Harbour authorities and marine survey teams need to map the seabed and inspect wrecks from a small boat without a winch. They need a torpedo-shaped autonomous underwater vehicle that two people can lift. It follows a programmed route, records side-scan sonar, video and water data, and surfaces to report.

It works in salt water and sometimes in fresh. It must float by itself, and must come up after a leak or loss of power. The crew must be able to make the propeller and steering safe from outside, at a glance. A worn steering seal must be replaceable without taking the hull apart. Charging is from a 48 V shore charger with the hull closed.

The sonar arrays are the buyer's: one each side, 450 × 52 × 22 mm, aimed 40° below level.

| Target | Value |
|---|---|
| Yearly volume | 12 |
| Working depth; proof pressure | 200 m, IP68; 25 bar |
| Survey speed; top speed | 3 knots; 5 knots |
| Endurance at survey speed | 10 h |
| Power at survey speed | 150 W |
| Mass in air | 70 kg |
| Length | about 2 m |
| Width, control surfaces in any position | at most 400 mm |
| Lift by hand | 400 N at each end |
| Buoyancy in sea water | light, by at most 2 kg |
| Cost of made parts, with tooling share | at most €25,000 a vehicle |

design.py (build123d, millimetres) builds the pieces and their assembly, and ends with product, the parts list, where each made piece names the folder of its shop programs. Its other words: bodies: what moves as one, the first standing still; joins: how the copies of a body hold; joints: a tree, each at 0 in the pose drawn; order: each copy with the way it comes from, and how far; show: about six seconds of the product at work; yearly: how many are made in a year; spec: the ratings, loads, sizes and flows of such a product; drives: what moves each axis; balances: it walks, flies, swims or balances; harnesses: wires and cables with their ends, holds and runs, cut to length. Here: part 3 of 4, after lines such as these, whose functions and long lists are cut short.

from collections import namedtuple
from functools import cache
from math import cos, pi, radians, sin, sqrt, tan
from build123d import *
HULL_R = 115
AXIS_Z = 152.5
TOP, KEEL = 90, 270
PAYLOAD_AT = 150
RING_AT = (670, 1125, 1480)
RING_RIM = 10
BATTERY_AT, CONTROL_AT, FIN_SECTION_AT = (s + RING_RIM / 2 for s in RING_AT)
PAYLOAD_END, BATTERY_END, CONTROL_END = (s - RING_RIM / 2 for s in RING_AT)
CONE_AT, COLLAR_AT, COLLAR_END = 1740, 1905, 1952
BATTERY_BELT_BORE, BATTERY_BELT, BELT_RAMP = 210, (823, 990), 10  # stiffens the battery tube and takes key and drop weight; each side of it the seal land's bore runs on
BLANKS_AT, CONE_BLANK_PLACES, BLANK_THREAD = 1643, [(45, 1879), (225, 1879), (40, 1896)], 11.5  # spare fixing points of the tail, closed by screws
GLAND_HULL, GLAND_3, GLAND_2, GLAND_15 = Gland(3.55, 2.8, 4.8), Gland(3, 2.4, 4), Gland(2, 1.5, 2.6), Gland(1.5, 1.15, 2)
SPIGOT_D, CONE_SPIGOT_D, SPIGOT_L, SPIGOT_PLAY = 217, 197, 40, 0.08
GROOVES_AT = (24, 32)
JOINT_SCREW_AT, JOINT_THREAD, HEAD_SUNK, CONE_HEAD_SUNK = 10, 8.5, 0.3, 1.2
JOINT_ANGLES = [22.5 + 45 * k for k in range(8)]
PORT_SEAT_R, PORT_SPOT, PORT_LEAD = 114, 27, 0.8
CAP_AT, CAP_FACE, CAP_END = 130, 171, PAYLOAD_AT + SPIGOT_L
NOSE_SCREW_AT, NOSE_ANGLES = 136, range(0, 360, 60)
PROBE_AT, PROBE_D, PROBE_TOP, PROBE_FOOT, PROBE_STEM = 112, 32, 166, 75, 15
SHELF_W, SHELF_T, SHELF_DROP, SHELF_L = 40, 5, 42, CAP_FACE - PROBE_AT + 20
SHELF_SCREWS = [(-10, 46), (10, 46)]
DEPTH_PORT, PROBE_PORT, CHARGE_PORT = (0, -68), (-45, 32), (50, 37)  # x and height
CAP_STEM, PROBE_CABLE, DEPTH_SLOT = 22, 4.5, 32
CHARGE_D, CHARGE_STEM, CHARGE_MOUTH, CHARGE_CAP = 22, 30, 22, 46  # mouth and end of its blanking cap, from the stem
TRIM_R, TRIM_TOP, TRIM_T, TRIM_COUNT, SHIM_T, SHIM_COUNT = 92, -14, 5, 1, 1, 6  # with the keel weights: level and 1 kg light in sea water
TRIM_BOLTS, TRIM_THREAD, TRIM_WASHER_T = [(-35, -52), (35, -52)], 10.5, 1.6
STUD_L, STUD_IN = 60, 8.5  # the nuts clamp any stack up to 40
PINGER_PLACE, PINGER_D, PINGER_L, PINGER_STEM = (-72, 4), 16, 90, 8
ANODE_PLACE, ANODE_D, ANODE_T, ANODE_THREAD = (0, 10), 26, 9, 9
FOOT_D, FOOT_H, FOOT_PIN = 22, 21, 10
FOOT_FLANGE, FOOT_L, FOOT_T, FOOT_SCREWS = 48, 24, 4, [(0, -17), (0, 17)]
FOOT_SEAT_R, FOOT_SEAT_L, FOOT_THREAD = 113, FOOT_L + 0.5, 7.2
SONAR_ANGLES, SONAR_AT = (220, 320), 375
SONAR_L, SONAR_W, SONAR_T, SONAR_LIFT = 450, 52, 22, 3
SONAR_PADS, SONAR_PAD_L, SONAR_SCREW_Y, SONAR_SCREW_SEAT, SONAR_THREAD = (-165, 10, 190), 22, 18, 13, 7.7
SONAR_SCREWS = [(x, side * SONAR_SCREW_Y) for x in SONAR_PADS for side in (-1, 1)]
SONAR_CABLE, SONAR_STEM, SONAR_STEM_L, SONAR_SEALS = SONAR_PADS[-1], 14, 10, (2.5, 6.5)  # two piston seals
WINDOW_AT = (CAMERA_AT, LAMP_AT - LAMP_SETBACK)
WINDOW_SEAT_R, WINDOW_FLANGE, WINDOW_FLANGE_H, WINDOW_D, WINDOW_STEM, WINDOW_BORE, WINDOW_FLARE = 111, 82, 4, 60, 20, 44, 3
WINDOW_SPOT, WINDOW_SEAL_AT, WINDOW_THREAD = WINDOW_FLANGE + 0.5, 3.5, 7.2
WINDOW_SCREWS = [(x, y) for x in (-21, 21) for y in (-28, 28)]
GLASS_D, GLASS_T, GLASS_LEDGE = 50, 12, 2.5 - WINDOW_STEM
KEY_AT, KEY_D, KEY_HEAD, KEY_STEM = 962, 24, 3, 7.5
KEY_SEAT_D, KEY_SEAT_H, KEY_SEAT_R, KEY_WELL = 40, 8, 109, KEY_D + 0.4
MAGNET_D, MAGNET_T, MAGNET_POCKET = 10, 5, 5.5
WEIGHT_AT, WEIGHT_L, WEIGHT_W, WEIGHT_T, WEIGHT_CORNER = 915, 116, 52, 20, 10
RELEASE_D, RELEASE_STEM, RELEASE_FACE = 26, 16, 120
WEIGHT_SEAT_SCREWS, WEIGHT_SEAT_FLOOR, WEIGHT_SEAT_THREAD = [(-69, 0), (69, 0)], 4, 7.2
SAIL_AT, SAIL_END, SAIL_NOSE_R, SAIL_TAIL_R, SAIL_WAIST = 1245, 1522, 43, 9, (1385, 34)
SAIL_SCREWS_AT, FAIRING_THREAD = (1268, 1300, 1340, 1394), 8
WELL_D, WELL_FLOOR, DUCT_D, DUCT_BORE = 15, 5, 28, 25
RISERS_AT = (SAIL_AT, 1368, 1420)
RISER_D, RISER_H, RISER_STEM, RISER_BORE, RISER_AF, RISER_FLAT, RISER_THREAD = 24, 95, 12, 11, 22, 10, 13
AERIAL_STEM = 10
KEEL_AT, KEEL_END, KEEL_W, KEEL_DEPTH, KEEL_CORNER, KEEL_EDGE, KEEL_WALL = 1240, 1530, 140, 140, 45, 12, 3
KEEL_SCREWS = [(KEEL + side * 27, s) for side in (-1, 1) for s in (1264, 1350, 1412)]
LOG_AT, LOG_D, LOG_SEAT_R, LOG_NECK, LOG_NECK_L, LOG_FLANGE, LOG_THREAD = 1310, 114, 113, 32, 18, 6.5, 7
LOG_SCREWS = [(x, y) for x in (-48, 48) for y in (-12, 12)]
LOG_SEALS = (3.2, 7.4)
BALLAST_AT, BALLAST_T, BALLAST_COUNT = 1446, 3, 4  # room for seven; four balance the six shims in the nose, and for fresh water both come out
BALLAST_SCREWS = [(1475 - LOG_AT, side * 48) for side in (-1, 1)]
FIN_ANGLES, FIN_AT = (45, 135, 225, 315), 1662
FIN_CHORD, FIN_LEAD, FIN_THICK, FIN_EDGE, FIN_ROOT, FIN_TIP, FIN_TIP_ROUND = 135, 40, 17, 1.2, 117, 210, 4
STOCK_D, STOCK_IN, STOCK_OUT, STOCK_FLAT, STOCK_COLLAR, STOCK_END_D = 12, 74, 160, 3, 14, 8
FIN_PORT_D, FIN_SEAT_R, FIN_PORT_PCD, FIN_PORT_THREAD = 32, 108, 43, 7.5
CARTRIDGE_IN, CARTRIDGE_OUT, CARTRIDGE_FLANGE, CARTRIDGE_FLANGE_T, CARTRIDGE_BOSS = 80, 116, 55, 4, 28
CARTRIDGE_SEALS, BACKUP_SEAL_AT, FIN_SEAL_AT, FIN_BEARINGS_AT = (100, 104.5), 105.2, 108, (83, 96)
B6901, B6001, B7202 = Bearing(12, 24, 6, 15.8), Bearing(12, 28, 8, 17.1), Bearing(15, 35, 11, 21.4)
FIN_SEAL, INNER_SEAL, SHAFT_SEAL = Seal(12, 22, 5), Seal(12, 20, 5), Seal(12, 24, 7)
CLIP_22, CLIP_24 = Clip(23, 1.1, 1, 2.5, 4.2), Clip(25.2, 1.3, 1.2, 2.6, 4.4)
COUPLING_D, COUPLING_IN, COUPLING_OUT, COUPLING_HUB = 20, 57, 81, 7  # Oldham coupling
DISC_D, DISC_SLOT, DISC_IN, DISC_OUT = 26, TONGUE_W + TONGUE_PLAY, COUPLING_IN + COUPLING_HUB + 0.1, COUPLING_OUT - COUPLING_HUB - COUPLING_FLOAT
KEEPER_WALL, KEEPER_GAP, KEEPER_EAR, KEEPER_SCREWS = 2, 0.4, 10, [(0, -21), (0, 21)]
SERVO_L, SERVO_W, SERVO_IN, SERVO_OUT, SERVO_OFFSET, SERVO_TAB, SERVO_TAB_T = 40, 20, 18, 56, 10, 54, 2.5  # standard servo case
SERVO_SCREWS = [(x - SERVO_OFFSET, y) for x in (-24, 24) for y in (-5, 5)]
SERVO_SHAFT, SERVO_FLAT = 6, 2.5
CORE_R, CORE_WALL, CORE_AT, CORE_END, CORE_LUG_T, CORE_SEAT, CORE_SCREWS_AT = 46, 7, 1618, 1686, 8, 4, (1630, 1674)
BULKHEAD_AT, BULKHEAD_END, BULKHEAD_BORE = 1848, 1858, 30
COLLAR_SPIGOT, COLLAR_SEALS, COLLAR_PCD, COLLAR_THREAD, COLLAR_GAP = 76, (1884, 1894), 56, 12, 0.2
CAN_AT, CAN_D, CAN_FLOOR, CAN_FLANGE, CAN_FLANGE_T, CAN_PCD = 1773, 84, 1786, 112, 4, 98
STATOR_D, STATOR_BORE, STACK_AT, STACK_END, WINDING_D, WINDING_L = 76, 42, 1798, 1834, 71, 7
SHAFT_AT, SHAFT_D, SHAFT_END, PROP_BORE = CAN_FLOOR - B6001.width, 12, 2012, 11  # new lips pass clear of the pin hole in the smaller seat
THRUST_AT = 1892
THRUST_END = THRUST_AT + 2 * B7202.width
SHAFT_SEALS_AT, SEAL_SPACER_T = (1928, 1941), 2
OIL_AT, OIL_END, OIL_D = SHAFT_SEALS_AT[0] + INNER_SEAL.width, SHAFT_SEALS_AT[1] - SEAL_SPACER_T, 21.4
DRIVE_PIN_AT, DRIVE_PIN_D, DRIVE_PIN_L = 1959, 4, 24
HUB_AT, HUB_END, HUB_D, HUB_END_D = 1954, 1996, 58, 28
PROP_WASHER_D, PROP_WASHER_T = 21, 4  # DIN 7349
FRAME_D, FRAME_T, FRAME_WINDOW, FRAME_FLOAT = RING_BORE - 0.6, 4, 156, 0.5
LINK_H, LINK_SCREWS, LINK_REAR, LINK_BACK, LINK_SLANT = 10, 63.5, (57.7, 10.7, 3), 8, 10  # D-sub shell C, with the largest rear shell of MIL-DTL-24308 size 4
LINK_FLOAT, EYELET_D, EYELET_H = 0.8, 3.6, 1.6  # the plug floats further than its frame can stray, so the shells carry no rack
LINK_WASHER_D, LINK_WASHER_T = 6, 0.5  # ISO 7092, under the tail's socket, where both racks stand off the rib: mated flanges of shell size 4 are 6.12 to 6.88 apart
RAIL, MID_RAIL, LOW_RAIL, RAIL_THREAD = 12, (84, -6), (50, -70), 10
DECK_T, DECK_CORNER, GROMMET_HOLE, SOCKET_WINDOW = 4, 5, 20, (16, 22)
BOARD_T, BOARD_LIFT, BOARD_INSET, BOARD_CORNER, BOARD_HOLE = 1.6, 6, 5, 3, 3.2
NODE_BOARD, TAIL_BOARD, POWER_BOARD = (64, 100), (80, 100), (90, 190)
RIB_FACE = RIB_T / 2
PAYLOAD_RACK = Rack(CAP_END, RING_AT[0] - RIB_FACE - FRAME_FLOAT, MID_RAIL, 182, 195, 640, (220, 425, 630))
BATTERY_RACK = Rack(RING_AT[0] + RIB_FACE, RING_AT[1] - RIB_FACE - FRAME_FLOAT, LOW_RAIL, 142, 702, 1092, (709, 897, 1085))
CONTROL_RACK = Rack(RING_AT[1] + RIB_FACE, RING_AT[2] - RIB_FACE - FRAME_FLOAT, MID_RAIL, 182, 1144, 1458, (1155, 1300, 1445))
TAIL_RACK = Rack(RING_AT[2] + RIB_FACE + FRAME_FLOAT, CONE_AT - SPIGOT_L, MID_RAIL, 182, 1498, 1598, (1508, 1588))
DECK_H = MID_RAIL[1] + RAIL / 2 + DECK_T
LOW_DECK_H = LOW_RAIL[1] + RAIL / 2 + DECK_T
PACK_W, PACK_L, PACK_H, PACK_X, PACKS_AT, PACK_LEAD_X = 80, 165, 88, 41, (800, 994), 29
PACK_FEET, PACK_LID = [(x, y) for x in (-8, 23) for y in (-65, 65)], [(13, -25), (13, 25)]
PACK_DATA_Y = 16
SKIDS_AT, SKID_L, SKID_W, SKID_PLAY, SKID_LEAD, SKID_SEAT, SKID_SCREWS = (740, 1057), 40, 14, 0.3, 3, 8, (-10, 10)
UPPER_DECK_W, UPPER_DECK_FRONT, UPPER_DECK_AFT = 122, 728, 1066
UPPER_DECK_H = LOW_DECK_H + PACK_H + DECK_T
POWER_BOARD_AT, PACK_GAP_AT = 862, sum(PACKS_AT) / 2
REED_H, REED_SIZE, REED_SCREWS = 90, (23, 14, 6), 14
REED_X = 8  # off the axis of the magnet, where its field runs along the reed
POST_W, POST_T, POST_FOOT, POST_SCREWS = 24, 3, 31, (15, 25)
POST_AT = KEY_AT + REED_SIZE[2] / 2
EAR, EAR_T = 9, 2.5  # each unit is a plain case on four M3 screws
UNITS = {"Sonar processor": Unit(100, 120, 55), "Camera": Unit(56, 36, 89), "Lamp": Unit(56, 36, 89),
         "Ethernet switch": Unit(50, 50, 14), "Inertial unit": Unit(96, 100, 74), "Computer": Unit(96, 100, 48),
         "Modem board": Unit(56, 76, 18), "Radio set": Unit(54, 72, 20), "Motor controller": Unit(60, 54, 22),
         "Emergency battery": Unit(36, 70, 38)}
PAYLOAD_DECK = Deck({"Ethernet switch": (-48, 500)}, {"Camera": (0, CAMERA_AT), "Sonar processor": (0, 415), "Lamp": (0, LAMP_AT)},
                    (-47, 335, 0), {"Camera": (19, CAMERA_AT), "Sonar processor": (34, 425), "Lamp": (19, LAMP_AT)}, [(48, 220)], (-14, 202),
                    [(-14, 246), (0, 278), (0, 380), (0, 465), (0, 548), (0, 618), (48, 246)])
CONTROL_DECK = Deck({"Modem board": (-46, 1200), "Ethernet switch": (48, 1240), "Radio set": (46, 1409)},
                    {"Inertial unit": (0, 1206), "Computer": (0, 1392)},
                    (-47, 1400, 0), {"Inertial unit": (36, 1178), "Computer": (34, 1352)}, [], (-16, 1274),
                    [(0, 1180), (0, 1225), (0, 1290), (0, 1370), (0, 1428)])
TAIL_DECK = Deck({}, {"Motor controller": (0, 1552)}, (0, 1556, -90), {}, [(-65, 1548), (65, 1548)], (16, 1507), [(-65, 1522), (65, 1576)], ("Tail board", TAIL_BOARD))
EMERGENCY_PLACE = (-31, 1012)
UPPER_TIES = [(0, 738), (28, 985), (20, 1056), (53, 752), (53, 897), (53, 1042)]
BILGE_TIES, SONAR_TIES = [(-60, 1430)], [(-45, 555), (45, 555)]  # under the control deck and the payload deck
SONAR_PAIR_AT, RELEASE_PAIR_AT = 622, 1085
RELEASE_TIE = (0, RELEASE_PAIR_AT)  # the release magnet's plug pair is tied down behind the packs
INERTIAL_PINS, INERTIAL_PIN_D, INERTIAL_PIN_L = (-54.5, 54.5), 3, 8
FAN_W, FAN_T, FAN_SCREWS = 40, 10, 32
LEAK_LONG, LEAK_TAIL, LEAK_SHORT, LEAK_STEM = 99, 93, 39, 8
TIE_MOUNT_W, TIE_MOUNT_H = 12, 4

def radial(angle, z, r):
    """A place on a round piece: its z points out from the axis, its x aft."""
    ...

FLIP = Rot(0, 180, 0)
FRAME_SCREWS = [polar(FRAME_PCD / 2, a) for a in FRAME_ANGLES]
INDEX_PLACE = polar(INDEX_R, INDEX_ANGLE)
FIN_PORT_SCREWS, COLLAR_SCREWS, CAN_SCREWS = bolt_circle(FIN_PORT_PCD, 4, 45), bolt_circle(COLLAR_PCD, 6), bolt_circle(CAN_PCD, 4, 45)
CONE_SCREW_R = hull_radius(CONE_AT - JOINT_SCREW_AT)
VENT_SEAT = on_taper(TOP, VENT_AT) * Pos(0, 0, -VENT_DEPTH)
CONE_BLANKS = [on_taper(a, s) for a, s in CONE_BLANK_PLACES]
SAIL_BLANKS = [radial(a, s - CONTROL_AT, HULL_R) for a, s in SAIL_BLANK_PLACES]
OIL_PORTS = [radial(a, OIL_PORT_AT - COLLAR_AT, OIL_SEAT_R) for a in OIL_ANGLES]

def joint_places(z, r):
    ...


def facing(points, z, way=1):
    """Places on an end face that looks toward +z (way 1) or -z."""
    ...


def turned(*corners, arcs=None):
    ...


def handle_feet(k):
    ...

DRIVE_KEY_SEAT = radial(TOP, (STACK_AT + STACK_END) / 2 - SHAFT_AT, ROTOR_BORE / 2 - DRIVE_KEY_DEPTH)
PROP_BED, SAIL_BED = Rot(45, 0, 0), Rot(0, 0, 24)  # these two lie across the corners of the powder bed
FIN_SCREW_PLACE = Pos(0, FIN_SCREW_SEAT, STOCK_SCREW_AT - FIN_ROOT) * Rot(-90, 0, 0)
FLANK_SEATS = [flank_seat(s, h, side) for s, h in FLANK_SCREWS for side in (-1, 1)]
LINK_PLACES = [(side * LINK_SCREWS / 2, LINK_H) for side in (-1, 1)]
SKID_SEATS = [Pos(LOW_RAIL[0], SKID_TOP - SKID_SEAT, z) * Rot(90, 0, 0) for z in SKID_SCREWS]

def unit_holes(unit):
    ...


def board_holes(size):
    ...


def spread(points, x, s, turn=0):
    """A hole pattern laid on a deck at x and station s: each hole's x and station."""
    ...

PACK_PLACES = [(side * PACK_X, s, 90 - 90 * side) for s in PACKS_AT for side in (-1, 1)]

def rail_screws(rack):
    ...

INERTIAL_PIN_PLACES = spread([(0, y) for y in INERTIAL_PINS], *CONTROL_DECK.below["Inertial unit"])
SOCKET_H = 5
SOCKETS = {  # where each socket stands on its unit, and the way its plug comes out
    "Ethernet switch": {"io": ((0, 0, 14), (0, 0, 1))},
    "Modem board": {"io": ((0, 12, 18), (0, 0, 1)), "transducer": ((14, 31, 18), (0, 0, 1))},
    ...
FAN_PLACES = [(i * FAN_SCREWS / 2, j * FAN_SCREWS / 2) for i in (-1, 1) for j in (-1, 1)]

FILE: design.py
def make_plug_eyelet():
    """The screw clamps the eyelet, and leaves the flange of the plug free under its head."""
    return turned((1.55, 0), (EYELET_D / 2, 0), (EYELET_D / 2, 1.1), (2.85, 1.1), (2.85, EYELET_H), (1.55, EYELET_H))


# ================================================================ Places, joins and order of assembly, section by section

FORWARD, AFT, ABOVE, BELOW, STARBOARD, PORT = (0, 1, 0), (0, -1, 0), (0, 0, 1), (0, 0, -1), (1, 0, 0), (-1, 0, 0)
PLACES, JOINS, TIE_MOUNTS = {}, [], {}


def at(x, s, h):
    return x, -s, AXIS_Z + h


def station(s):
    return Pos(*at(0, s, 0)) * Rot(90, 0, 0)


def on_hull(angle, s, r):
    return station(0) * radial(angle, s, r)


def on_face(points, s, way):
    """Places on a face across the hull that looks aft (way 1) or forward."""
    return [station(0) * place for place in facing(points, s, way)]


def on_deck(points, h, way=1):
    return [Pos(*at(x, s, h)) * (Rot() if way > 0 else FLIP) for x, s in points]


def copies(piece, *places):
    """Notes where copies of a piece stand, and gives their names."""
    known = PLACES.setdefault(piece, [])
    known.extend(places)
    return [f"{piece}-{k + 1}" for k in range(len(known) - len(places), len(known))]


def place_of(name):
    piece, _, number = name.rpartition("-")
    return PLACES[piece][int(number) - 1]


def point(name, local=(0, 0, 0)):
    return [round(v, 3) for v in (place_of(name) * Pos(*local)).position]


def heading(name, local=(0, 0, 1)):
    return [round(v, 5) for v in (place_of(name) * Pos(*local)).position - place_of(name).position]


def sleeved(piece, m, places):
    """Screws that hold nylon, after the sleeves that they clamp."""
    return copies(f"M{m} sleeve", *places) + copies(piece, *places)


def joined(names, host, how):
    JOINS.extend([name, host[0], how] for name in names)
    return names


def put(names, way=None, travel=40):
    """A step for each copy; it comes along its own axis unless a way is given."""
    return [{"put": [name], "from": way or heading(name), "travel": travel} for name in names]


def put_together(names, way, travel):
    return [{"put": names, "from": way, "travel": travel}]


def group(name, first, *steps):
    return [{"group": name, "steps": [{"put": first}, *(step for some in steps for step in some)]}]


def bearing_at(piece, place):
    return copies(f"{piece} inner", place) + copies(f"{piece} outer", place)


def face_seals(piece, seats):
    return copies(piece, *[seat * Pos(0, 0, -GLAND_2.depth / 2) for seat in seats])


def hull_seals(shoulder, way, piece="Hull O-ring"):
    return put(copies(piece, *[station(shoulder + way * z) for z in GROOVES_AT]), (0, -way, 0))


def joint_screws(shoulder, way):
    return put(copies("Joint screw", *[on_hull(a, shoulder + way * JOINT_SCREW_AT, HULL_R - HEAD_SUNK) for a in JOINT_ANGLES]))


def ring_with_seals(k):
    ring = copies("Joint ring", station(RING_AT[k]))
    pin = joined(copies("Index pin", *on_face([INDEX_PLACE], RING_AT[k] - RIB_FACE, 1)), ring, "press")
    return ring, put(pin, FORWARD, 80) + hull_seals(RING_AT[k] - RING_RIM / 2, -1) + hull_seals(RING_AT[k] + RING_RIM / 2, 1)


def rails_and_frames(rack, piece, h):
    """Screws two rails under a deck whose top is at h, and a frame to each end."""
    x, rail_h = rack.rail
    ends = [(-x, rail_h), (x, rail_h)]
    steps = put(copies(piece, *on_face(ends, rack.front + FRAME_T, 1)), BELOW) + put(copies("Rack screw", *on_deck(rail_screws(rack), h)))
    for s, way, connector in ((rack.front, -1, "Section socket"), (rack.aft, 1, "Section plug")):
        steps += put(copies("Rack frame", *on_face([(0, 0)], s, -way)), (0, -way, 0)) + put(copies("Sunk screw", *on_face(ends, s, way)))
        if s not in (PAYLOAD_RACK.front, TAIL_RACK.aft):
            washers = copies("Socket washer", *on_face(LINK_PLACES, s, way)) if s == TAIL_RACK.front else []
            seat = s - LINK_WASHER_T if washers else s
            eyelets = copies("Plug eyelet", *on_face(LINK_PLACES, seat, way)) if way > 0 else []
            steps += put(washers) + put_together(copies(connector, *on_face([(0, LINK_H)], seat, way)) + eyelets, (0, -way, 0), 40)
            steps += put(copies("Connector screw", *on_face(LINK_PLACES, seat + (EYELET_H if eyelets else way), way)))
    return steps


def frame_screws(s, way):
    screws = copies("Rack screw", *on_face(FRAME_SCREWS, s + way * FRAME_T, way))
    return [{"put": [name], "path": [(0, -14 * way, 0), (-x / 20, 0, 0), (0, -46 * way, 0), (2 * x, 0, 0)]} for name, (x, _) in zip(screws, FRAME_SCREWS)]


def unit_on_deck(name, place, h, way=1):
    unit, seat = UNITS[name], on_deck([place], h, way)[0]
    screws = copies("Small screw", *[seat * Pos(x, y, EAR_T) for x, y in unit_holes(unit)])
    return put(copies(name, seat), travel=100) + put(screws, travel=100)


def board_on_deck(piece, size, place, deck, h):
    holes = spread(board_holes(size), *place)
    posts = joined(copies("Standoff", *on_deck(holes, h - DECK_T)), deck, "press")  # self-clinching, with their heads sunk in the deck
    board = copies(piece, on_deck([place[:2]], h + BOARD_LIFT)[0] * Rot(0, 0, place[2]))
    return put(posts, BELOW) + put(board) + put(copies("Small screw", *on_deck(holes, h + BOARD_LIFT + BOARD_T)))


def tie_mounts(places, deck, h, way=1):
    mounts = joined(copies("Tie mount", *on_deck(places, h, way)), deck, "glue")
    TIE_MOUNTS.update(zip(places, mounts))
    return put(mounts)

def equipped_deck(title, rack, layout, pins=(), probe="Leak probe"):
    under = DECK_H - DECK_T
    deck = copies(f"{title} deck", *on_deck([(0, rack.deck_front)], under))
    steps = put(joined(copies("Inertial pin", *on_deck(pins, under - INERTIAL_PIN_L / 2)), deck, "press"))
    steps += board_on_deck(*layout.board, layout.node, deck, DECK_H)
    steps += put(copies("Grommet", *on_deck(layout.grommets, under))) + put(copies(probe, *on_deck([layout.probe], under, -1)))
    steps += tie_mounts(layout.ties, deck, DECK_H)
    steps += rails_and_frames(rack, f"{title} rail", DECK_H)
    for name, place in layout.below.items():
        steps += unit_on_deck(name, place, under, -1)
    for name, place in layout.above.items():
        steps += unit_on_deck(name, place, DECK_H)
    return deck, steps


def handle_on_hull(k):
    """The welded handle as a group, and the steps that set it on the hull."""
    seats = [on_hull(TOP, s, FOOT_SEAT_R) for s in handle_feet(k)]
    handle = copies("Handle", seats[0] * Pos(0, 0, FOOT_H))
    feet = joined(copies("Handle foot", *seats), handle, "weld")  # TIG, all round
    name = ("forward handle", "aft handle")[k]
    screws = copies("Hull bolt", *[seat * Pos(x, y, FOOT_T) for seat in seats for x, y in FOOT_SCREWS])
    return group(name, handle, put(feet, BELOW)), put([f"@{name}"], ABOVE) + put(screws, travel=80)


def array_on_hull(name, angle):
    """A sonar array with its O-rings as a group, and the steps that set it on the closed section from outside."""
    middle = on_hull(angle, SONAR_AT, PORT_SEAT_R)
    array = copies("Sonar array", middle)
    seals = copies("Stem O-ring", *[middle * Pos(SONAR_CABLE, 0, -z) for z in SONAR_SEALS])
    screws = copies("Long screw", *[middle * Pos(x, y, SONAR_SCREW_SEAT) for x, y in SONAR_SCREWS])
    return group(name, array, put(seals, heading(array[0], BELOW))), put([f"@{name}"], heading(array[0])) + put(screws)


def window_in_hull(name, s):
    """A glazed port as a group, and the steps that screw it into the tube from outside."""
    seat = on_hull(KEEL, s, WINDOW_SEAT_R)
    glazing = (copies("Glass O-ring", seat * Pos(0, 0, GLASS_LEDGE + GLASS_T / 2)) + copies("Window glass", seat * Pos(0, 0, GLASS_LEDGE))
               + copies("Window circlip", seat * Pos(0, 0, GLASS_LEDGE + GLASS_T)))
    screws = copies("Cartridge screw", *[seat * Pos(x, y, WINDOW_FLANGE_H) for x, y in WINDOW_SCREWS])
    return (group(name, copies("Window port", seat), put(glazing), put(copies("Port O-ring", seat * Pos(0, 0, -WINDOW_SEAL_AT)), ABOVE)),
            put([f"@{name}"], BELOW) + put(screws))


def payload_section():
    deck, rack_steps = equipped_deck("Payload", PAYLOAD_RACK, PAYLOAD_DECK)
    handle, handle_steps = handle_on_hull(0)
    rack_steps += tie_mounts(SONAR_TIES, deck, DECK_H - DECK_T, -1)
    arrays, array_steps = (sum(steps, []) for steps in zip(*map(array_on_hull, ("port array", "starboard array"), SONAR_ANGLES)))
    tube, tube_steps = copies("Payload tube", station(PAYLOAD_AT)), handle_steps
    for angle in SONAR_ANGLES:
        tube_steps += put(joined(copies("Sonar saddle", *[on_hull(angle, SONAR_AT, 0) * Rot(0, 0, turn) * Pos(SONAR_L / 2, 0) for turn in (0, 180)]), tube, "glue"))
    windows, window_steps = (sum(steps, []) for steps in zip(*map(window_in_hull, ("camera window", "lamp window"), WINDOW_AT)))

    cap = copies("Front cap", station(PAYLOAD_AT))
    depth, gland, charge = on_face([DEPTH_PORT, PROBE_PORT, CHARGE_PORT], CAP_FACE, -1)
    shelf = Plane(at(0, CAP_FACE, PROBE_FOOT), x_dir=FORWARD, z_dir=BELOW).location
    cap_steps = put(face_seals("M10 O-ring", [depth, gland]) + face_seals("M16 O-ring", [charge]) + copies("Depth sensor", depth) + copies("Penetrator", gland)
                    + copies("Charge socket", charge * Rot(0, 0, 180)) + copies("Probe nut", *on_face([CHARGE_PORT], CAP_END, 1)), travel=70)
    cap_steps += put(copies("Probe bracket", shelf), FORWARD, 60) + put(copies("Fairing screw", *on_face(SHELF_SCREWS, CAP_FACE - SHELF_T, -1)), travel=100)
    cap_steps += put(copies("Water probe", on_hull(TOP, PROBE_AT, PROBE_FOOT)) + copies("Probe nut", on_hull(TOP, PROBE_AT, PROBE_FOOT - SHELF_T) * FLIP))
    return (handle + arrays + windows + group("payload hull", tube, tube_steps, window_steps) + group("payload rack", deck, rack_steps)
            + group("payload section", cap, cap_steps, hull_seals(PAYLOAD_AT, 1), put(["@payload rack"], AFT), frame_screws(PAYLOAD_RACK.front, 1),
                    put(["@payload hull"], AFT, 560), joint_screws(PAYLOAD_AT, 1), array_steps))


def battery_section():
    under, lid = LOW_DECK_H - DECK_T, UPPER_DECK_H - DECK_T
    deck = copies("Battery deck", *on_deck([(0, BATTERY_RACK.deck_front)], under))
    rack_steps = put(copies("Short leak probe", *on_deck([(0, PACK_GAP_AT)], under, -1)), travel=60)
    rack_steps += rails_and_frames(BATTERY_RACK, "Battery rail", LOW_DECK_H) + tie_mounts([RELEASE_TIE], deck, LOW_DECK_H)
    for skid in (station(s) * side for s in SKIDS_AT for side in (Rot(), FLIP)):
        rack_steps += put(copies("Battery skid", skid), BELOW) + put(copies("Skid screw", *[skid * seat for seat in SKID_SEATS]))
    steps = []
    for x, s, turn in PACK_PLACES:
        steps += put(copies("Battery pack", Pos(*at(x, s, LOW_DECK_H)) * Rot(0, 0, turn)), travel=160)
        steps += put(copies("Rack screw", *on_deck(spread(PACK_FEET, x, s, turn), under, -1)))

    upper = copies("Upper deck", *on_deck([(0, UPPER_DECK_FRONT)], lid))
    upper_steps = board_on_deck("Power board", POWER_BOARD, (0, POWER_BOARD_AT, 0), upper, UPPER_DECK_H)
    upper_steps += put(copies("Reed bracket", Pos(REED_X, 0) * on_hull(TOP, POST_AT, UPPER_DECK_H)))
    upper_steps += put(copies("Small screw", *on_deck([(REED_X, POST_AT + x) for x in POST_SCREWS], UPPER_DECK_H + POST_T)), travel=90)
    upper_steps += put(copies("Reed switch", *on_face([(REED_X, REED_H)], POST_AT, -1))
                       + copies("Reed screw", *on_face([(REED_X + side * REED_SCREWS / 2, REED_H) for side in (-1, 1)], POST_AT - REED_SIZE[2], -1)))
    upper_steps += unit_on_deck("Emergency battery", EMERGENCY_PLACE, UPPER_DECK_H) + tie_mounts(UPPER_TIES, upper, UPPER_DECK_H)
    steps += put(["@power deck"], ABOVE, 80) + put(copies("Rack screw", *on_deck([p for place in PACK_PLACES for p in spread(PACK_LID, *place)], UPPER_DECK_H)), travel=80)

    ring, ring_steps = ring_with_seals(0)
    tube = copies("Battery tube", station(BATTERY_AT))
    seat = joined(copies("Key seat", on_hull(TOP, KEY_AT, KEY_SEAT_R)), tube, "glue")
    lift = (SPIGOT_D - BATTERY_BELT_BORE) / 2 + 1  # of the rack, while its skids are on the belt
    steps += [{"put": tube, "path": [(0, -SPIGOT_L, 0), (0, -BELT_RAMP, -lift), (0, BATTERY_AT - BATTERY_END, 0)]}] + joint_screws(BATTERY_AT, 1)
    release, belly = on_hull(KEEL, WEIGHT_AT, PORT_SEAT_R), on_hull(KEEL, WEIGHT_AT, 0)
    steps += put(seat + face_seals("M16 O-ring", [release]) + copies("Release magnet", release) + copies("Weight seat", belly)
                 + sleeved("Rack screw", 4, [belly * place for place in facing(WEIGHT_SEAT_SCREWS, HULL_R + WEIGHT_SEAT_FLOOR)]))
    return (group("power deck", upper, upper_steps) + group("battery rack", deck, rack_steps)
            + group("battery section", ring, ring_steps, put(["@battery rack"], AFT, 60), frame_screws(BATTERY_RACK.front, 1), steps))


def control_section():
    deck, rack_steps = equipped_deck("Control", CONTROL_RACK, CONTROL_DECK, INERTIAL_PIN_PLACES)
    fan = place_of("Computer-1") * Pos(0, 0, UNITS["Computer"].h)
    rack_steps += put(copies("Fan", fan) + copies("Fan screw", *[fan * Pos(x, y, FAN_T) for x, y in FAN_PLACES]))
    rack_steps += tie_mounts(BILGE_TIES, deck, DECK_H - DECK_T, -1)

    ring, ring_steps = ring_with_seals(1)
    log = on_hull(KEEL, LOG_AT, LOG_SEAT_R)
    feet = [on_hull(TOP, s, PORT_SEAT_R) for s in RISERS_AT]
    heads = [foot * Pos(0, 0, RISER_H) for foot in feet]
    steps = put(copies("Control tube", station(CONTROL_AT)), AFT, 370) + joint_screws(CONTROL_AT, 1)
    steps += put(["@doppler log"], BELOW) + put(copies("Log screw", *[log * Pos(x, y, LOG_FLANGE) for x, y in LOG_SCREWS]))
    steps += put(face_seals("M16 O-ring", feet) + copies("Riser", *feet)
                 + copies("Short blanking screw", *[station(CONTROL_AT) * place * Pos(0, 0, -HEAD_SUNK) for place in SAIL_BLANKS]))
    steps += put(["@sail"], ABOVE, 120) + put(sleeved("Fairing screw", 5, [on_hull(TOP, s, HULL_R + WELL_FLOOR) for s in SAIL_SCREWS_AT]), travel=120)
    steps += put(face_seals("M12 O-ring", heads) + copies("Modem transducer", heads[0]) + copies("Strobe", heads[1]) + copies("Antenna mast", heads[2]))
    sail = copies("Sail", on_hull(TOP, SAIL_AT, 0) * SAIL_BED.inverse())
    foam = joined(copies("Sail foam", on_hull(TOP, SAIL_AT, 0)), sail, "glue")  # it bonds as it cures
    pins = copies("Flank screw", *[place_of(foam[0]) * seat for seat in FLANK_SEATS])
    return (group("control rack", deck, rack_steps) + group("sail", sail, [{"put": foam, "in_place": "poured"}], put(pins))
            + group("doppler log", copies("Doppler log", log), put(copies("Log O-ring", *[log * Pos(0, 0, -z) for z in LOG_SEALS]), ABOVE))
            + group("control section", ring, ring_steps, put(["@control rack"], AFT, 60), frame_screws(CONTROL_RACK.front, 1), steps))


TURNING = {}  # what each drive turns


def thruster():
    shaft = copies("Propeller shaft", station(SHAFT_AT))
    thrust = [bearing_at("Thrust bearing", station(THRUST_AT + k * B7202.width)) for k in range(2)]
    front = bearing_at("Motor bearing", station(SHAFT_AT))
    nut, key = copies("Shaft nut", station(THRUST_END)), copies("Drive key", station(SHAFT_AT) * DRIVE_KEY_SEAT)
    rotor = copies("Rotor", station(STACK_AT)) + copies("Rotor nut", station(STACK_AT) * FLIP)  # it slides off its key, and the collar then draws aft with the shaft
    TURNING["propeller"] = shaft + joined([rings[0] for rings in (*thrust, front)], shaft, "press") + nut + key + rotor

    collar, can = copies("Tail collar", station(COLLAR_AT)), copies("Motor can", station(CAN_AT))
    seals = joined(copies("Inner seal", station(SHAFT_SEALS_AT[0])) + copies("Shaft seal", station(SHAFT_SEALS_AT[1])), collar, "press")
    spacer, clip = copies("Seal spacer", station(OIL_END)), copies("Shaft circlip", station(SHAFT_SEALS_AT[1] + SHAFT_SEAL.width))
    oil, plugs = copies("Seal oil", station(OIL_AT)), copies("Oil plug", *[station(COLLAR_AT) * port for port in OIL_PORTS])
    vent = station(CONE_AT) * VENT_SEAT
    return (group("shaft", shaft, put(key), put_together(thrust[0], AFT, 130), put_together(thrust[1], AFT, 130), put(nut, AFT, 110))
            + group("collar", collar, put(copies("Collar O-ring", *map(station, COLLAR_SEALS[::-1])), FORWARD, 50), put(["@shaft"], FORWARD, 170),
                    put(copies("Bearing sleeve", station(BULKHEAD_END)), FORWARD, 130), put([seals[0], *spacer, seals[1], *clip], AFT, 100),
                    [{"put": oil, "in_place": "poured"}], put(plugs))
            + group("motor", can, put(joined(copies("Stator", station(STACK_AT)), can, "glue"), AFT, 70))
            + group("thruster", copies("Tail cone", station(CONE_AT)), put(["@collar"], AFT, 150),
                    put(copies("Long screw", *on_face(COLLAR_SCREWS, BULKHEAD_AT, -1)), travel=180), put(rotor, FORWARD, 150), put_together(front, FORWARD, 100),
                    put(["@motor"], FORWARD, 170), put(copies("Rack screw", *on_face(CAN_SCREWS, BULKHEAD_AT - CAN_FLANGE_T, -1)), travel=170),
                    put(face_seals("M10 O-ring", [vent]) + copies("Vent plug", vent)), hull_seals(CONE_AT, -1, "Cone O-ring")))


FINS = dict(zip(("upper starboard fin", "upper port fin", "lower port fin", "lower starboard fin"), FIN_ANGLES))


def fin_drive(name):
    """Three lists of steps: the cartridge on the bench, the servo into the core, cartridge and fin into the hull.
    The coupling parts at its disc, which stays in its keeper, so a cartridge is changed from outside."""
    out = lambda r: on_hull(FINS[name], FIN_AT, r)
    cartridge, stock = copies("Fin cartridge", out(FIN_SEAT_R)), copies("Fin stock", out(STOCK_IN))
    outward, inward = heading(stock[0]), heading(stock[0], BELOW)
    inner, outer = (bearing_at("Fin bearing", out(r)) for r in FIN_BEARINGS_AT)
    clips = copies("Shaft circlip", out(FIN_BEARINGS_AT[0] - CLIP_24.t)) + copies("Fin circlip", out(FIN_SEAL_AT + FIN_SEAL.width))
    spacer = copies("Bearing spacer", out(FIN_BEARINGS_AT[0] + B6901.width))
    hubs = copies("Servo hub", out(COUPLING_IN)) + copies("Stock hub", out(COUPLING_OUT) * Rot(180, 0, 0))
    disc = copies("Coupling disc", out(DISC_IN))
    grubs = copies("Set screw", *[place_of(hub) * radial(180, COUPLING_HUB / 2, flat + 6) for hub, flat in zip(hubs, (SERVO_FLAT, STOCK_FLAT))])
    bench = (group(f"{name} stock", stock, put_together(inner, inward, 30), put(spacer, travel=90), put_together(outer, outward, 80))
             + group(f"{name} cartridge", cartridge, put(copies("Backup O-ring", out(BACKUP_SEAL_AT))), put([f"@{name} stock"], inward, 100), put(clips[:1], inward),
                     put(joined(copies("Fin seal", out(FIN_SEAL_AT)), cartridge, "press") + clips[1:], travel=70),
                     put(copies("Cartridge O-ring", *map(out, CARTRIDGE_SEALS[::-1])), inward, 50), put([hubs[1], grubs[1]])))

    case, output = copies("Servo case", out(CORE_R)), copies("Servo output", out(COUPLING_IN))
    in_core = (put_together(case + output, outward, 50) + put(copies("Servo screw", *[out(CORE_R + SERVO_TAB_T) * Pos(x, y) for x, y in SERVO_SCREWS]))
               + put([hubs[0], grubs[0], *disc], travel=60) + put(copies("Disc keeper", out(CORE_R)))
               + put(copies("Servo screw", *[out(CORE_R + SERVO_TAB_T) * Pos(x, y) for x, y in KEEPER_SCREWS])))

    fin, screw = copies("Fin", out(FIN_ROOT)), sleeved("Fin screw", 3, [out(FIN_ROOT) * FIN_SCREW_PLACE])
    in_hull = (put([f"@{name} cartridge"], outward, 60) + put(copies("Cartridge screw", *[out(FIN_SEAT_R + CARTRIDGE_FLANGE_T) * Pos(x, y) for x, y in FIN_PORT_SCREWS]))
               + put(fin, travel=70) + put(screw))
    TURNING[name] = stock + joined([inner[0], outer[0]], stock, "press") + output + hubs + disc + grubs + fin + screw
    return bench, in_core, in_hull


def tail_section():
    bench, in_core, in_hull = (sum(steps, []) for steps in zip(*map(fin_drive, FINS)))
    deck, rack_steps = equipped_deck("Tail", TAIL_RACK, TAIL_DECK, probe="Tail leak probe")
    lugs = [(side * MID_RAIL[0], s) for side in (-1, 1) for s in CORE_SCREWS_AT]
    rack_steps += put(["@servo core"], ABOVE, 170) + put(sleeved("Skid screw", 4, on_deck(lugs, CORE_SEAT)), travel=110)
    handle, handle_steps = handle_on_hull(1)
    blanks = [station(0) * place for place in joint_places(BLANKS_AT, HULL_R)] + [station(CONE_AT) * place for place in CONE_BLANKS]
    in_hull += put(copies("Blanking screw", *[place * Pos(0, 0, -HEAD_SUNK) for place in blanks]))
    anode = on_hull(KEEL, FIN_AT, PORT_SEAT_R)
    ring, ring_steps = ring_with_seals(2)
    return (thruster() + bench + group("servo core", copies("Servo core", station(CORE_AT)), in_core) + group("tail rack", deck, rack_steps) + handle
            + group("tail hull", copies("Fin section", station(FIN_SECTION_AT)), handle_steps,
                    put(copies("Anode", anode) + copies("Cone screw", anode * Pos(0, 0, ANODE_T))))
            + group("aft ring", ring, ring_steps)
            + group("tail section", ["@thruster"], put(["@tail rack"], FORWARD), frame_screws(TAIL_RACK.aft, -1), put(["@tail hull"], FORWARD, 290),
                    put(copies("Cone screw", *[on_hull(a, CONE_AT - JOINT_SCREW_AT, CONE_SCREW_R - CONE_HEAD_SUNK) for a in JOINT_ANGLES])),
                    in_hull, put(["@aft ring"], FORWARD, 70), joint_screws(FIN_SECTION_AT, 1)))


def final_assembly():
    keel = copies("Keel fairing", on_hull(KEEL, LOG_AT, 0))
    layers = [KEEL_DEPTH - KEEL_WALL - BALLAST_T * (k + 1) for k in range(BALLAST_COUNT)]
    ballast = put(copies("Keel weight", *[on_hull(KEEL, LOG_AT, r) for r in layers]), ABOVE, 60)
    for piece, r, way in (("Keel sleeve", KEEL_DEPTH, 1), ("Keel bolt", KEEL_DEPTH, 1), ("Keel nut", layers[-1], -1)):
        ballast += put(copies(piece, *[place_of(keel[0]) * place for place in facing(BALLAST_SCREWS, r, way)]))
    key = copies("Magnetic key", on_hull(TOP, KEY_AT, KEY_SEAT_R + KEY_SEAT_H))
    magnet = joined(copies("Key magnet", place_of(key[0]) * Pos(0, 0, MAGNET_POCKET - MAGNET_T - KEY_STEM)), key, "glue")
    steps = group("keel", keel, ballast) + group("key", key, put(magnet, BELOW)) + [{"put": ["@tail section"]}]
    for name, end in (("control", CONTROL_END), ("battery", BATTERY_END), ("payload", PAYLOAD_END)):
        steps += put([f"@{name} section"], FORWARD, 110) + joint_screws(end, -1)
    steps += put(["@keel"], BELOW, 60) + put(sleeved("Fairing screw", 5, [on_hull(a, s, HULL_R + WELL_FLOOR) for a, s in KEEL_SCREWS]), travel=60)
    steps += put(joined(copies("Drop weight", on_hull(KEEL, WEIGHT_AT, RELEASE_FACE)), ["Release magnet-1"], "magnet"))

    trim, anode, pinger = on_face([(0, 0), ANODE_PLACE, PINGER_PLACE], CAP_FACE, -1)
    weights = TRIM_COUNT * TRIM_T
    stack = CAP_FACE - weights - SHIM_COUNT * SHIM_T
    steps += put(copies("Anode", anode) + copies("Cone screw", anode * Pos(0, 0, ANODE_T)) + copies("Trim bolt", *on_face(TRIM_BOLTS, CAP_FACE + STUD_IN - STUD_L, -1))
                 + copies("Trim weight", *[trim * Pos(0, 0, k * TRIM_T) for k in range(TRIM_COUNT)])
                 + copies("Trim shim", *[trim * Pos(0, 0, weights + k * SHIM_T) for k in range(SHIM_COUNT)])
                 + copies("Trim washer", *on_face(TRIM_BOLTS, stack, -1)) + copies("Trim nut", *on_face(TRIM_BOLTS, stack - TRIM_WASHER_T, -1)) + copies("Pinger", pinger), travel=100)
    steps += put(copies("Nose", station(0)), FORWARD, 70) + put(copies("Sunk screw", *[on_hull(a, NOSE_SCREW_AT, HULL_R - HEAD_SUNK) for a in NOSE_ANGLES]))

    pin = copies("Drive pin", on_hull(TOP, DRIVE_PIN_AT, -DRIVE_PIN_L / 2))
    outboard = copies("Propeller", station(HUB_AT) * PROP_BED.inverse()) + copies("Propeller washer", station(HUB_END)) + copies("Dome nut", station(HUB_END + PROP_WASHER_T))
    TURNING["propeller"] += pin + outboard
    return steps + put(pin) + put(outboard, AFT, 70) + put(face_seals("M16 O-ring", [place_of(key[0])])) + put(["@key"], ABOVE)


ORDER = payload_section() + battery_section() + control_section() + tail_section() + final_assembly()


# ================================================================ Wiring
#
# Rails    48 V    four 500 Wh packs, each through its own protection switch, a 10 A blade fuse and an ideal diode, so that no pack feeds another; all blade fuses break 1000 A at 58 V.
#                  The bus feeds three fused branches, 16 A in all. A shore charger gives 4 A at the socket in the nose, through a diode to each pack
#          THRUST  48 V, 7.8 A, 8.7 A with the servos at their peak, 10 A blade fuse; on only while the magnetic key is in and the watchdog is fed.
#                  The motor controller limits its own supply current to 7.3 A
#          SERVO   12 V, 1.6 A, 4.8 A peak; made from THRUST by the 8 A converter of the tail board, so the stop chain cuts all five drives
#          12 V    two 8 A converters of the power board, started by the key and held on by the board's controller: forward 2.8 A (payload), aft 3.4 A, 4.4 A peak (control).
#                  Each has a 3 A blade fuse before it and a fast 5 A fuse between it and the AWG20 bus; each port has a fuse to suit its device
#          EMG     11.1 V from the emergency battery: 0.6 A for radio set, strobe, control node and the power board's controller, and 0.25 A for the release coil;
#                  its charger takes 0.3 A from the shore charger or the aft 12 V. The key sets its latch, which holds itself until the operator orders a shutdown
# The power board drops the weight, by "Aft feed" and "Release", on a leak, on loss of the main supply and on loss of the key during a mission.
# Each pack reports its cells' voltages, temperature, current and charge on the CAN bus, by "Pack data".
# The control node cuts both feeds of the radio set, and so the strobe, below 2 m; its switches close when not driven. The payload node lights the lamp only for video.
# Leads that round the edge of a deck wear braided polyester sleeve there.
# Stator and Hall sensors: motor controller, by "Motor". Motor controller: tail board, by "Thruster supply" and "Thruster data".
# Servos with their encoders: ports of the tail board, by their leads. Stop: reed switch under the key, by "Key". Leak probes: the board of their section.
# Camera, lamp, sonar processor: payload node, by "Payload". Depth sensor: payload node, by "Depth". Water probe: payload node; sonar arrays: sonar processor; by their own leads.
# Computer, inertial unit, modem, radio set: control node, by "Control". Doppler log: control node, by "Keel". Fan: computer.
# The harness of each rack ends in the solder cups of its section connectors, which mate as the sections close.
# Units on the hull go on after their tube. Their leads pass the ports with the plugs on, and are plugged in sight, just inside an open end of the section.

COLOURS = ("red", "black", "white", "blue", "yellow", "green")
CABLES = {"pair": ("2x0.14 twisted pair PTFE cable", 2.4), "quad": ("4x0.14 twisted pair PTFE cable", 3), "net": ("4x0.08 twisted pair data cable", 3.3),
          "wet": ("4x0.14 twisted pair PUR cable", PROBE_CABLE), "sonar": ("4x0.14 screened cable", 4.4), "coax": ("RG178 coax", 1.8)}
CAN, ETHERNET = ["CAN_H", "CAN_L"], ["TX+", "TX-", "RX+", "RX-"]
CUPS = {"power": (-18, 6.86), "bus": (0, 2.77), "net": (18, 2.77)}  # x and pitch of each group of contacts
NET_PITCH = 5.6


def header(board, number, **more):
    return {"board": board, "ref": f"J{number}", "keyed": "marked, and cut to reach its own header", **more}


def node_port(node, port, **more):
    return header(f"Node board-{node}", port + 4, **more)


def port_nets(port, count=4):
    return [f"V{port}", "GND", "A", "B"][:count]


def end_on(unit, by, place, out, row=STARBOARD, **more):
    return {"on": unit, "by": by, "at": point(unit, place), "out": heading(unit, out), "row": heading(unit, row), **more}


def lead(unit, place, out=BELOW, pitch=1.1, **more):
    return end_on(unit, "lead", place, out, pitch=pitch, **more)


def socket(unit, name, by, shift=0, **more):
    place, out = SOCKETS[unit.rpartition("-")[0]][name]
    return end_on(unit, by, Vector(place) + Vector(out) * SOCKET_H + (0, shift, 0), out, **{"row": STARBOARD if out[1] else FORWARD, **more})


def deck_socket(layout, name, by):
    return {"on": f"{name}-1", "by": by, "at": at(*layout.windows[name], DECK_H - DECK_T + SOCKET_H), "out": ABOVE, "row": FORWARD}


def switch_ports(unit, *names):
    """From forward to aft; the supply has the middle socket."""
    return {name: socket(unit, "io", "JST GH 2" if k == 2 else "JST GH 4", (2 - k) * NET_PITCH, row=STARBOARD, keyed="any port serves") for k, name in enumerate(names)}


def cups(connector, contacts):
    (x, pitch), (_, y, z) = CUPS[contacts], point(connector, (0, 0, -LINK_BACK))
    return {"on": connector, "by": "solder", "at": (x, y, z), "out": heading(connector, BELOW), "row": STARBOARD, "pitch": pitch}


def ties(places, bundle):
    return {f"t{k}": {"tie": mount, "at": point(mount, (0, 0, TIE_MOUNT_H + bundle / 2)), "along": AFT} for k, mount in enumerate(map(TIE_MOUNTS.get, places), 1)}


def wires(size, a, b, nets, amps, pins=(1, 1)):
    """Single wires on pins that follow each other, from the first pin at each end."""
    return [[net, f"{a}.{pins[0] + k}", f"{b}.{pins[1] + k}", f"{size} {COLOURS[pins[0] + k - 1]}", amps] for k, net in enumerate(nets)]


def cable(kind, a, b, nets=(), amps=0.05, pins=(1, 1)):
    cores = [[net, str(pins[0] + k), str(pins[1] + k), COLOURS[k], amps if k < 2 else 0.05] for k, net in enumerate(nets)]
    return [{"kind": CABLES[kind][0], "d": CABLES[kind][1], "from": a, "to": b, **({"cores": cores} if cores else {"amps": amps})}]


def ethernet(a, b, pins=(1, 1)):
    return cable("net", a, b, [f"{b.upper()}_{net}" for net in ETHERNET], pins=pins)


def bus(a, b, rail, amps, emergency=False):
    return wires("AWG20 PTFE", a, b, [rail, "GND"], amps) + cable("pair", a, b, CAN, pins=(3, 3)) + wires("AWG24 PTFE", a, b, ["LEAK", "EMG"][:1 + emergency], 0.85, (5, 5))


def heavy(a, b, net, amps, plus=(1, 2)):
    """A 48 V pair; plus: its pin at each end, which is pin 2 of an XT30."""
    return [[net, f"{a}.{plus[0]}", f"{b}.{plus[1]}", "AWG16 silicone red", amps], ["GND", f"{a}.{3 - plus[0]}", f"{b}.{3 - plus[1]}", "AWG16 silicone black", amps]]


def harness(name, after, ends, holds, runs, links):
    return {"name": name, "after": after, "ends": ends, "holds": holds, "runs": runs,
            "wires": [link for link in links if isinstance(link, list)], "cables": [link for link in links if isinstance(link, dict)]}


def jumper(name, after, a, b, way, links, holds=None):
    """One run from end a to end b; single wires are twisted."""
    via = ["a", *way, "b"]
    return harness(name, after, {"a": a, "b": b}, holds or {}, [{"via": via, "cover": "twisted"} if all(isinstance(link, list) for link in links) else via], links)


def leak_lead(section, after, probe, board, number, *way, **holds):
    return jumper(f"{section} leak", after, lead(probe, (0, 0, -LEAK_STEM)), header(board, number), way, wires("AWG26 PTFE", "a", "b", ["PROBE", "WET"], 0.01), holds)

def payload_wiring():
    node, plug, stem, after = "Node board-1", "Section plug-1", (0, 0, -CAP_STEM), "@payload rack"
    ends = {"charge": end_on("Charge socket-1", "Micro-Fit 2x3", (0, 0, -CHARGE_STEM), BELOW),
            "camera": deck_socket(PAYLOAD_DECK, "Camera", "JST PHD 2x3"), "sonar": deck_socket(PAYLOAD_DECK, "Sonar processor", "JST PHD 2x4"),
            "lamp": deck_socket(PAYLOAD_DECK, "Lamp", "JST PH 2"), **{f"p{k}": node_port(1, k) for k in (3, 6, 7)}, "node": header(node, 2), "switched": header(node, 4),
            **switch_ports("Ethernet switch-1", "s1", "s2", "supply", "s3", "s4"), **{name: cups(plug, name) for name in CUPS}}
    runs = [["charge", 100, at(24, 240, 26), "t1", 106, "t2", 88, "t3", 87, "t4", 73, "t5", 41, "bus"],
            ["camera", 72, at(12, 250, 30), "t1"],
            ["t1", 85, at(-12, 316, 40), "p3"], ["t2", 70, at(-16, 350, 34), "p6"], ["t2", 65, at(-14, 358, 36), "p7"],
            ["t3", 120, at(-32, 400, 44), "node"], ["t3", 120, at(-48, 398, 30), "switched"], ["t3", 100, at(24, 434, 30), "sonar"],
            ["t3", 90, at(-34, 486, 46), "s1"], ["t3", 95, at(-32, 493, 46), "s2"], ["t3", 90, at(-34, 500, 42), "supply"], ["t3", 110, at(-32, 506, 46), "s3"],
            ["t4", 95, at(-34, 516, 46), "s4"], ["t4", 55, at(12, 570, 24), "lamp"], ["t5", 45, "power"], ["t5", 45, "net"]]
    links = (wires("AWG24 PTFE", "p3", "camera", port_nets(3, 2), 0.25)
             + wires("AWG22 PTFE", "p6", "sonar", port_nets(6, 2), 1.7) + wires("AWG26 PTFE", "p7", "supply", port_nets(7, 2), 0.1)
             + wires("AWG24 PTFE", "switched", "lamp", ["V9", "SWITCHED"], 0.7) + wires("AWG18 PTFE", "charge", "power", ["CHARGE", "GND"], 4)
             + bus("bus", "node", "+12V", 3) + ethernet("s1", "charge", (1, 3)) + ethernet("s2", "camera", (1, 3)) + ethernet("s3", "sonar", (1, 5)) + ethernet("s4", "net"))
    gland = {"gland": {"by": "Penetrator-1", "at": point("Penetrator-1", (0, 0, -3)), "along": AFT}}
    arrays = []
    for k, (name, tie) in enumerate(zip(("port", "starboard"), SONAR_TIES), 1):
        x, cores = tie[0], cable("sonar", "a", "b", ["LOW+", "LOW-", "HIGH+", "HIGH-"], 0.5)
        cores[0]["cores"].append(["SCREEN", "5", "5", "screen", 0])  # its drain wire has a pin of its own, and ends on the receiver's ground
        pair = {"on": "Payload deck-1", "by": "Micro-Fit 2x3", "at": at(x, SONAR_PAIR_AT, -9), "row": STARBOARD, "keyed": "by its side"}
        arrays += [jumper(f"Sonar {name}", after, socket("Sonar processor-1", name, "JST PH 5", keyed="by its side"), {**pair, "out": FORWARD, "mates": f"Array {name}.b"},
                          [85, "t1", 60], cores, ties([tie], 4.4)),
                   jumper(f"Array {name}", f"@{name} array", lead(f"Sonar array-{k}", (SONAR_CABLE, 0, -SONAR_STEM_L)), {**pair, "out": AFT, "mates": f"Sonar {name}.b"},
                          [190, at(x, 610, -56), at(x, 656, -34)], cores)]
    return [harness("Payload", after, ends, ties(PAYLOAD_DECK.ties[1:-1], 7), runs, links), *arrays,
            jumper("Depth", after, end_on("Depth sensor-1", "JST GH 4", stem, BELOW), node_port(1, 4),
                   [140, at(26, 211, -60), at(*PAYLOAD_DECK.grommets[0], 0), "t1", 160, at(34, 300, 34), at(-10, 328, 52)], cable("quad", "a", "b", port_nets(4)), ties(PAYLOAD_DECK.ties[-1:], 4)),
            jumper("Water probe", after, lead("Water probe-1", (0, 0, -PROBE_STEM)), node_port(1, 1, fitted_in_place=True),
                   [120, at(-24, PROBE_AT - 2, 28), "gland", 90, "t1", 125, at(-14, 284, 42)], cable("wet", "a", "b", port_nets(1)), gland | ties(PAYLOAD_DECK.ties[:1], PROBE_CABLE)),
            leak_lead("Payload", after, "Leak probe-1", node, 3, 115, at(-24, 220, 22), at(-48, 276, 32))]


def battery_wiring():
    board, front, aft, after = "Power board-1", "Section socket-1", "Section plug-2", "@power deck"
    packs = [jumper(f"Pack {k}", after, lead(f"Battery pack-{k}", (PACK_LEAD_X, 0, PACK_H + 3), ABOVE, 3.2), header(board, k), [length, at(side * 52, s, 74)],
                    heavy("a", "b", f"PACK{k}", 5)) for k, (length, side, s) in enumerate(((90, -1, 818), (90, 1, 818), (140, -1, 930), (140, 1, 930)), 1)]
    data = [jumper(f"Pack data {k}", after, lead(f"Battery pack-{k}", (PACK_LEAD_X, PACK_DATA_Y, PACK_H + 3), ABOVE), header(board, 11 + k), [length, at(side * 54, s, 66)],
                   cable("pair", "a", "b", CAN)) for k, (length, side, s) in enumerate(((105, -1, 846), (80, 1, 786), (115, -1, 950), (90, 1, 944)), 1)]
    pair, coil = {"on": TIE_MOUNTS[RELEASE_TIE], "by": "Micro-Fit 2", "at": at(*RELEASE_TIE, LOW_DECK_H + TIE_MOUNT_H + 2), "row": FORWARD}, ["COIL", "SWITCHED"]
    return [*packs, *data,
            harness("Forward feed", after, {"power": cups(front, "power"), "bus": cups(front, "bus"), "charge": header(board, 5), "fore": header(board, 7)}, ties(UPPER_TIES[:1], 7),
                    [["power", 72, at(-6, 718, 38), "t1", 90, at(-14, 772, 76), "charge"], ["bus", 68, at(2, 718, 37), "t1", 85, at(6, 774, 72), "fore"]],
                    heavy("power", "charge", "CHARGE", 4) + bus("bus", "fore", "+12V_FORE", 3)),
            harness("Aft feed", after, {"power": cups(aft, "power"), "bus": cups(aft, "bus"), "thrust": header(board, 6), "aft": header(board, 8),
                                        "release": header(board, 16), "pair": {**pair, "out": STARBOARD, "mates": "Release.b"}}, ties(UPPER_TIES[1:3], 7),
                    [["thrust", 85, at(30, 952, 76), "t1", 75, "t2", 82, at(10, 1076, 38), "power"], ["aft", 80, at(18, 952, 72), "t1"], ["t2", 73, at(18, 1076, 37), "bus"],
                     ["release", 65, at(20, 958, 60), "t1"], ["t2", 150, at(40, 1084, 26), at(44, RELEASE_PAIR_AT, -36), "pair"]],
                    heavy("power", "thrust", "THRUST", 8.7) + bus("bus", "aft", "+12V_AFT", 4.5, True) + wires("AWG24 PTFE", "release", "pair", coil, 0.25)),
            jumper("Release", "Release magnet-1", lead("Release magnet-1", (0, 0, -RELEASE_STEM)), {**pair, "out": PORT, "mates": "Aft feed.pair"},
                   [270, at(-10, 945, -80), at(-28, 1085, -76), at(-30, 1099, -62)], wires("AWG24 PTFE", "a", "b", coil, 0.25)),
            jumper("Through net", after, cups(front, "net"), cups(aft, "net"), [98, at(42, 718, 38), "t1", 148, "t2", 148, "t3", 103, at(42, 1076, 38)],
                   ethernet("a", "b"), ties(UPPER_TIES[3:], 3.6)),
            jumper("Emergency", after, socket("Emergency battery-1", "lead", "lead", pitch=1.4), header(board, 9), [62, at(-29, 938, 66)], wires("AWG22 PTFE", "a", "b", ["EMG_IN", "GND", "EMG_CHARGE"], 0.85)),
            jumper("Key", after, lead("Reed switch-1", (0, -REED_SIZE[1] / 2, REED_SIZE[2] / 2), AFT), header(board, 10), [56, at(2, 948, 64)],
                   wires("AWG26 PTFE", "a", "b", ["KEY", "GND"], 0.01)),
            leak_lead("Battery", after, "Short leak probe-1", board, 11, 110, "tape", 90, at(-70, PACK_GAP_AT, 36), at(-54, PACK_GAP_AT + 6, 58),
                      tape={"by": "tape", "on": "Upper deck-1", "at": at(-45, PACK_GAP_AT, UPPER_DECK_H - DECK_T - 1), "along": STARBOARD})]


def control_wiring():
    node, front, aft, radio = "Node board-2", "Section socket-2", "Section plug-3", "Radio set-1"
    ends = {**{name: cups(front, name) for name in CUPS}, "tail power": cups(aft, "power"), "tail bus": cups(aft, "bus"), "in": header(node, 1), "out": header(node, 2),
            "inertial": deck_socket(CONTROL_DECK, "Inertial unit", "JST PHD 2x3"), "computer": deck_socket(CONTROL_DECK, "Computer", "JST PHD 2x5"),
            "modem": socket("Modem board-1", "io", "JST PH 4"), "radio": socket(radio, "io", "JST PHD 2x4"), **{f"p{k}": node_port(2, k + 1) for k in range(1, 6)},
            **switch_ports("Ethernet switch-2", "s1", "s2", "supply", "s3", "s4")}
    runs = [["bus", 44, "t1", 47, "t2", 68, "t3", 83, "t4", 60, "t5", 41, "tail bus"], ["power", 48, "t1"], ["net", 48, "t1"], ["t5", 45, "tail power"],
            ["inertial", 85, at(26, 1190, 30), "t2"], ["modem", 90, at(-30, 1194, 46), "t2"],
            ["t1", 100, at(34, 1218, 46), "s1"], ["t2", 90, at(32, 1240, 46), "s2"],
            ["t3", 110, at(34, 1248, 52), "supply"], ["t3", 100, at(34, 1254, 48), "s3"], ["t3", 110, at(38, 1262, 44), "s4"],
            ["t3", 105, at(-30, 1342, 46), "in"], ["t4", 100, at(30, 1388, 54), "radio"],
            ["t3", 110, at(-14, 1356, 38), "p1"], ["t3", 125, at(-12, 1366, 40), "p2"], ["t4", 70, at(-12, 1394, 36), "p3"], ["t4", 70, at(-14, 1402, 34), "p4"],
            ["t4", 80, at(-14, 1410, 34), "p5"], ["t4", 125, at(-2, 1394, 30), at(-26, 1430, 54), "out"], ["t4", 85, at(22, 1346, 34), "computer"]]
    links = (heavy("power", "tail power", "THRUST", 8.7, (1, 1)) + bus("bus", "in", "+12V", 4.5, True)
             + wires("AWG20 PTFE", "out", "tail bus", ["+12V", "GND"], 0.1) + wires("AWG24 PTFE", "out", "tail bus", ["LEAK"], 0.01, (5, 5))
             + cable("pair", "out", "computer", CAN, pins=(3, 7)) + cable("pair", "computer", "tail bus", CAN, pins=(9, 3))
             + wires("AWG24 PTFE", "out", "radio", ["EMG"], 0.6, (6, 3)) + cable("quad", "p1", "modem", port_nets(2), 0.7)
             + wires("AWG24 PTFE", "p2", "inertial", port_nets(3, 2), 0.85) + wires("AWG26 PTFE", "p3", "supply", port_nets(4, 2), 0.1)
             + wires("AWG24 PTFE", "p4", "radio", port_nets(5, 2), 0.5) + wires("AWG22 PTFE", "p5", "computer", port_nets(6, 2), 1.35)
             + ethernet("s1", "net") + ethernet("s2", "inertial", (1, 3)) + ethernet("s3", "computer", (1, 3)) + ethernet("s4", "radio", (1, 5)))
    stem = (0, 0, -AERIAL_STEM)
    down = lambda k: at(0, RISERS_AT[k], 98)
    return [harness("Control", "@control rack", ends, ties(CONTROL_DECK.ties, 8), runs, links),
            leak_lead("Control", "@control rack", "Leak probe-2", node, 3, 110, at(-36, 1300, 24), at(-54, 1340, 30)),
            jumper("Fan", "@control rack", lead("Fan-1", (FAN_W / 2, 8, FAN_T / 2), STARBOARD, row=FORWARD), socket("Computer-1", "fan", "JST PH 2"), [40, at(-36, 1382, -66)],
                   wires("AWG26 PTFE", "a", "b", ["FAN", "GND"], 0.1)),
            jumper("Keel", "@doppler log", lead("Doppler log-1", (0, 0, -LOG_NECK_L)), node_port(2, 8),
                   [200, at(-52, 1326, -56), "t1", 153, at(BILGE_TIES[0][0], CONTROL_RACK.deck_aft + 7, 14), at(-36, 1452, 50)],
                   cable("quad", "a", "b", port_nets(8), 0.35), ties(BILGE_TIES, 4)),
            jumper("Transducer", "Modem transducer-1", lead("Modem transducer-1", stem), socket("Modem board-1", "transducer", "JST PH 2"), [250, down(0), at(-20, 1185, 70)],
                   cable("pair", "a", "b", ["PIEZO+", "PIEZO-"], 0.3)),
            jumper("Strobe", "Strobe-1", lead("Strobe-1", stem), socket(radio, "strobe", "JST PH 2"), [240, down(1), at(38, 1420, 66)], wires("AWG26 PTFE", "a", "b", ["BEACON", "GND"], 0.1)),
            jumper("Antenna", "Antenna mast-1", lead("Antenna mast-1", stem), socket(radio, "antenna", "SMA"), [200, down(2), at(14, 1428, 72)], cable("coax", "a", "b"))]
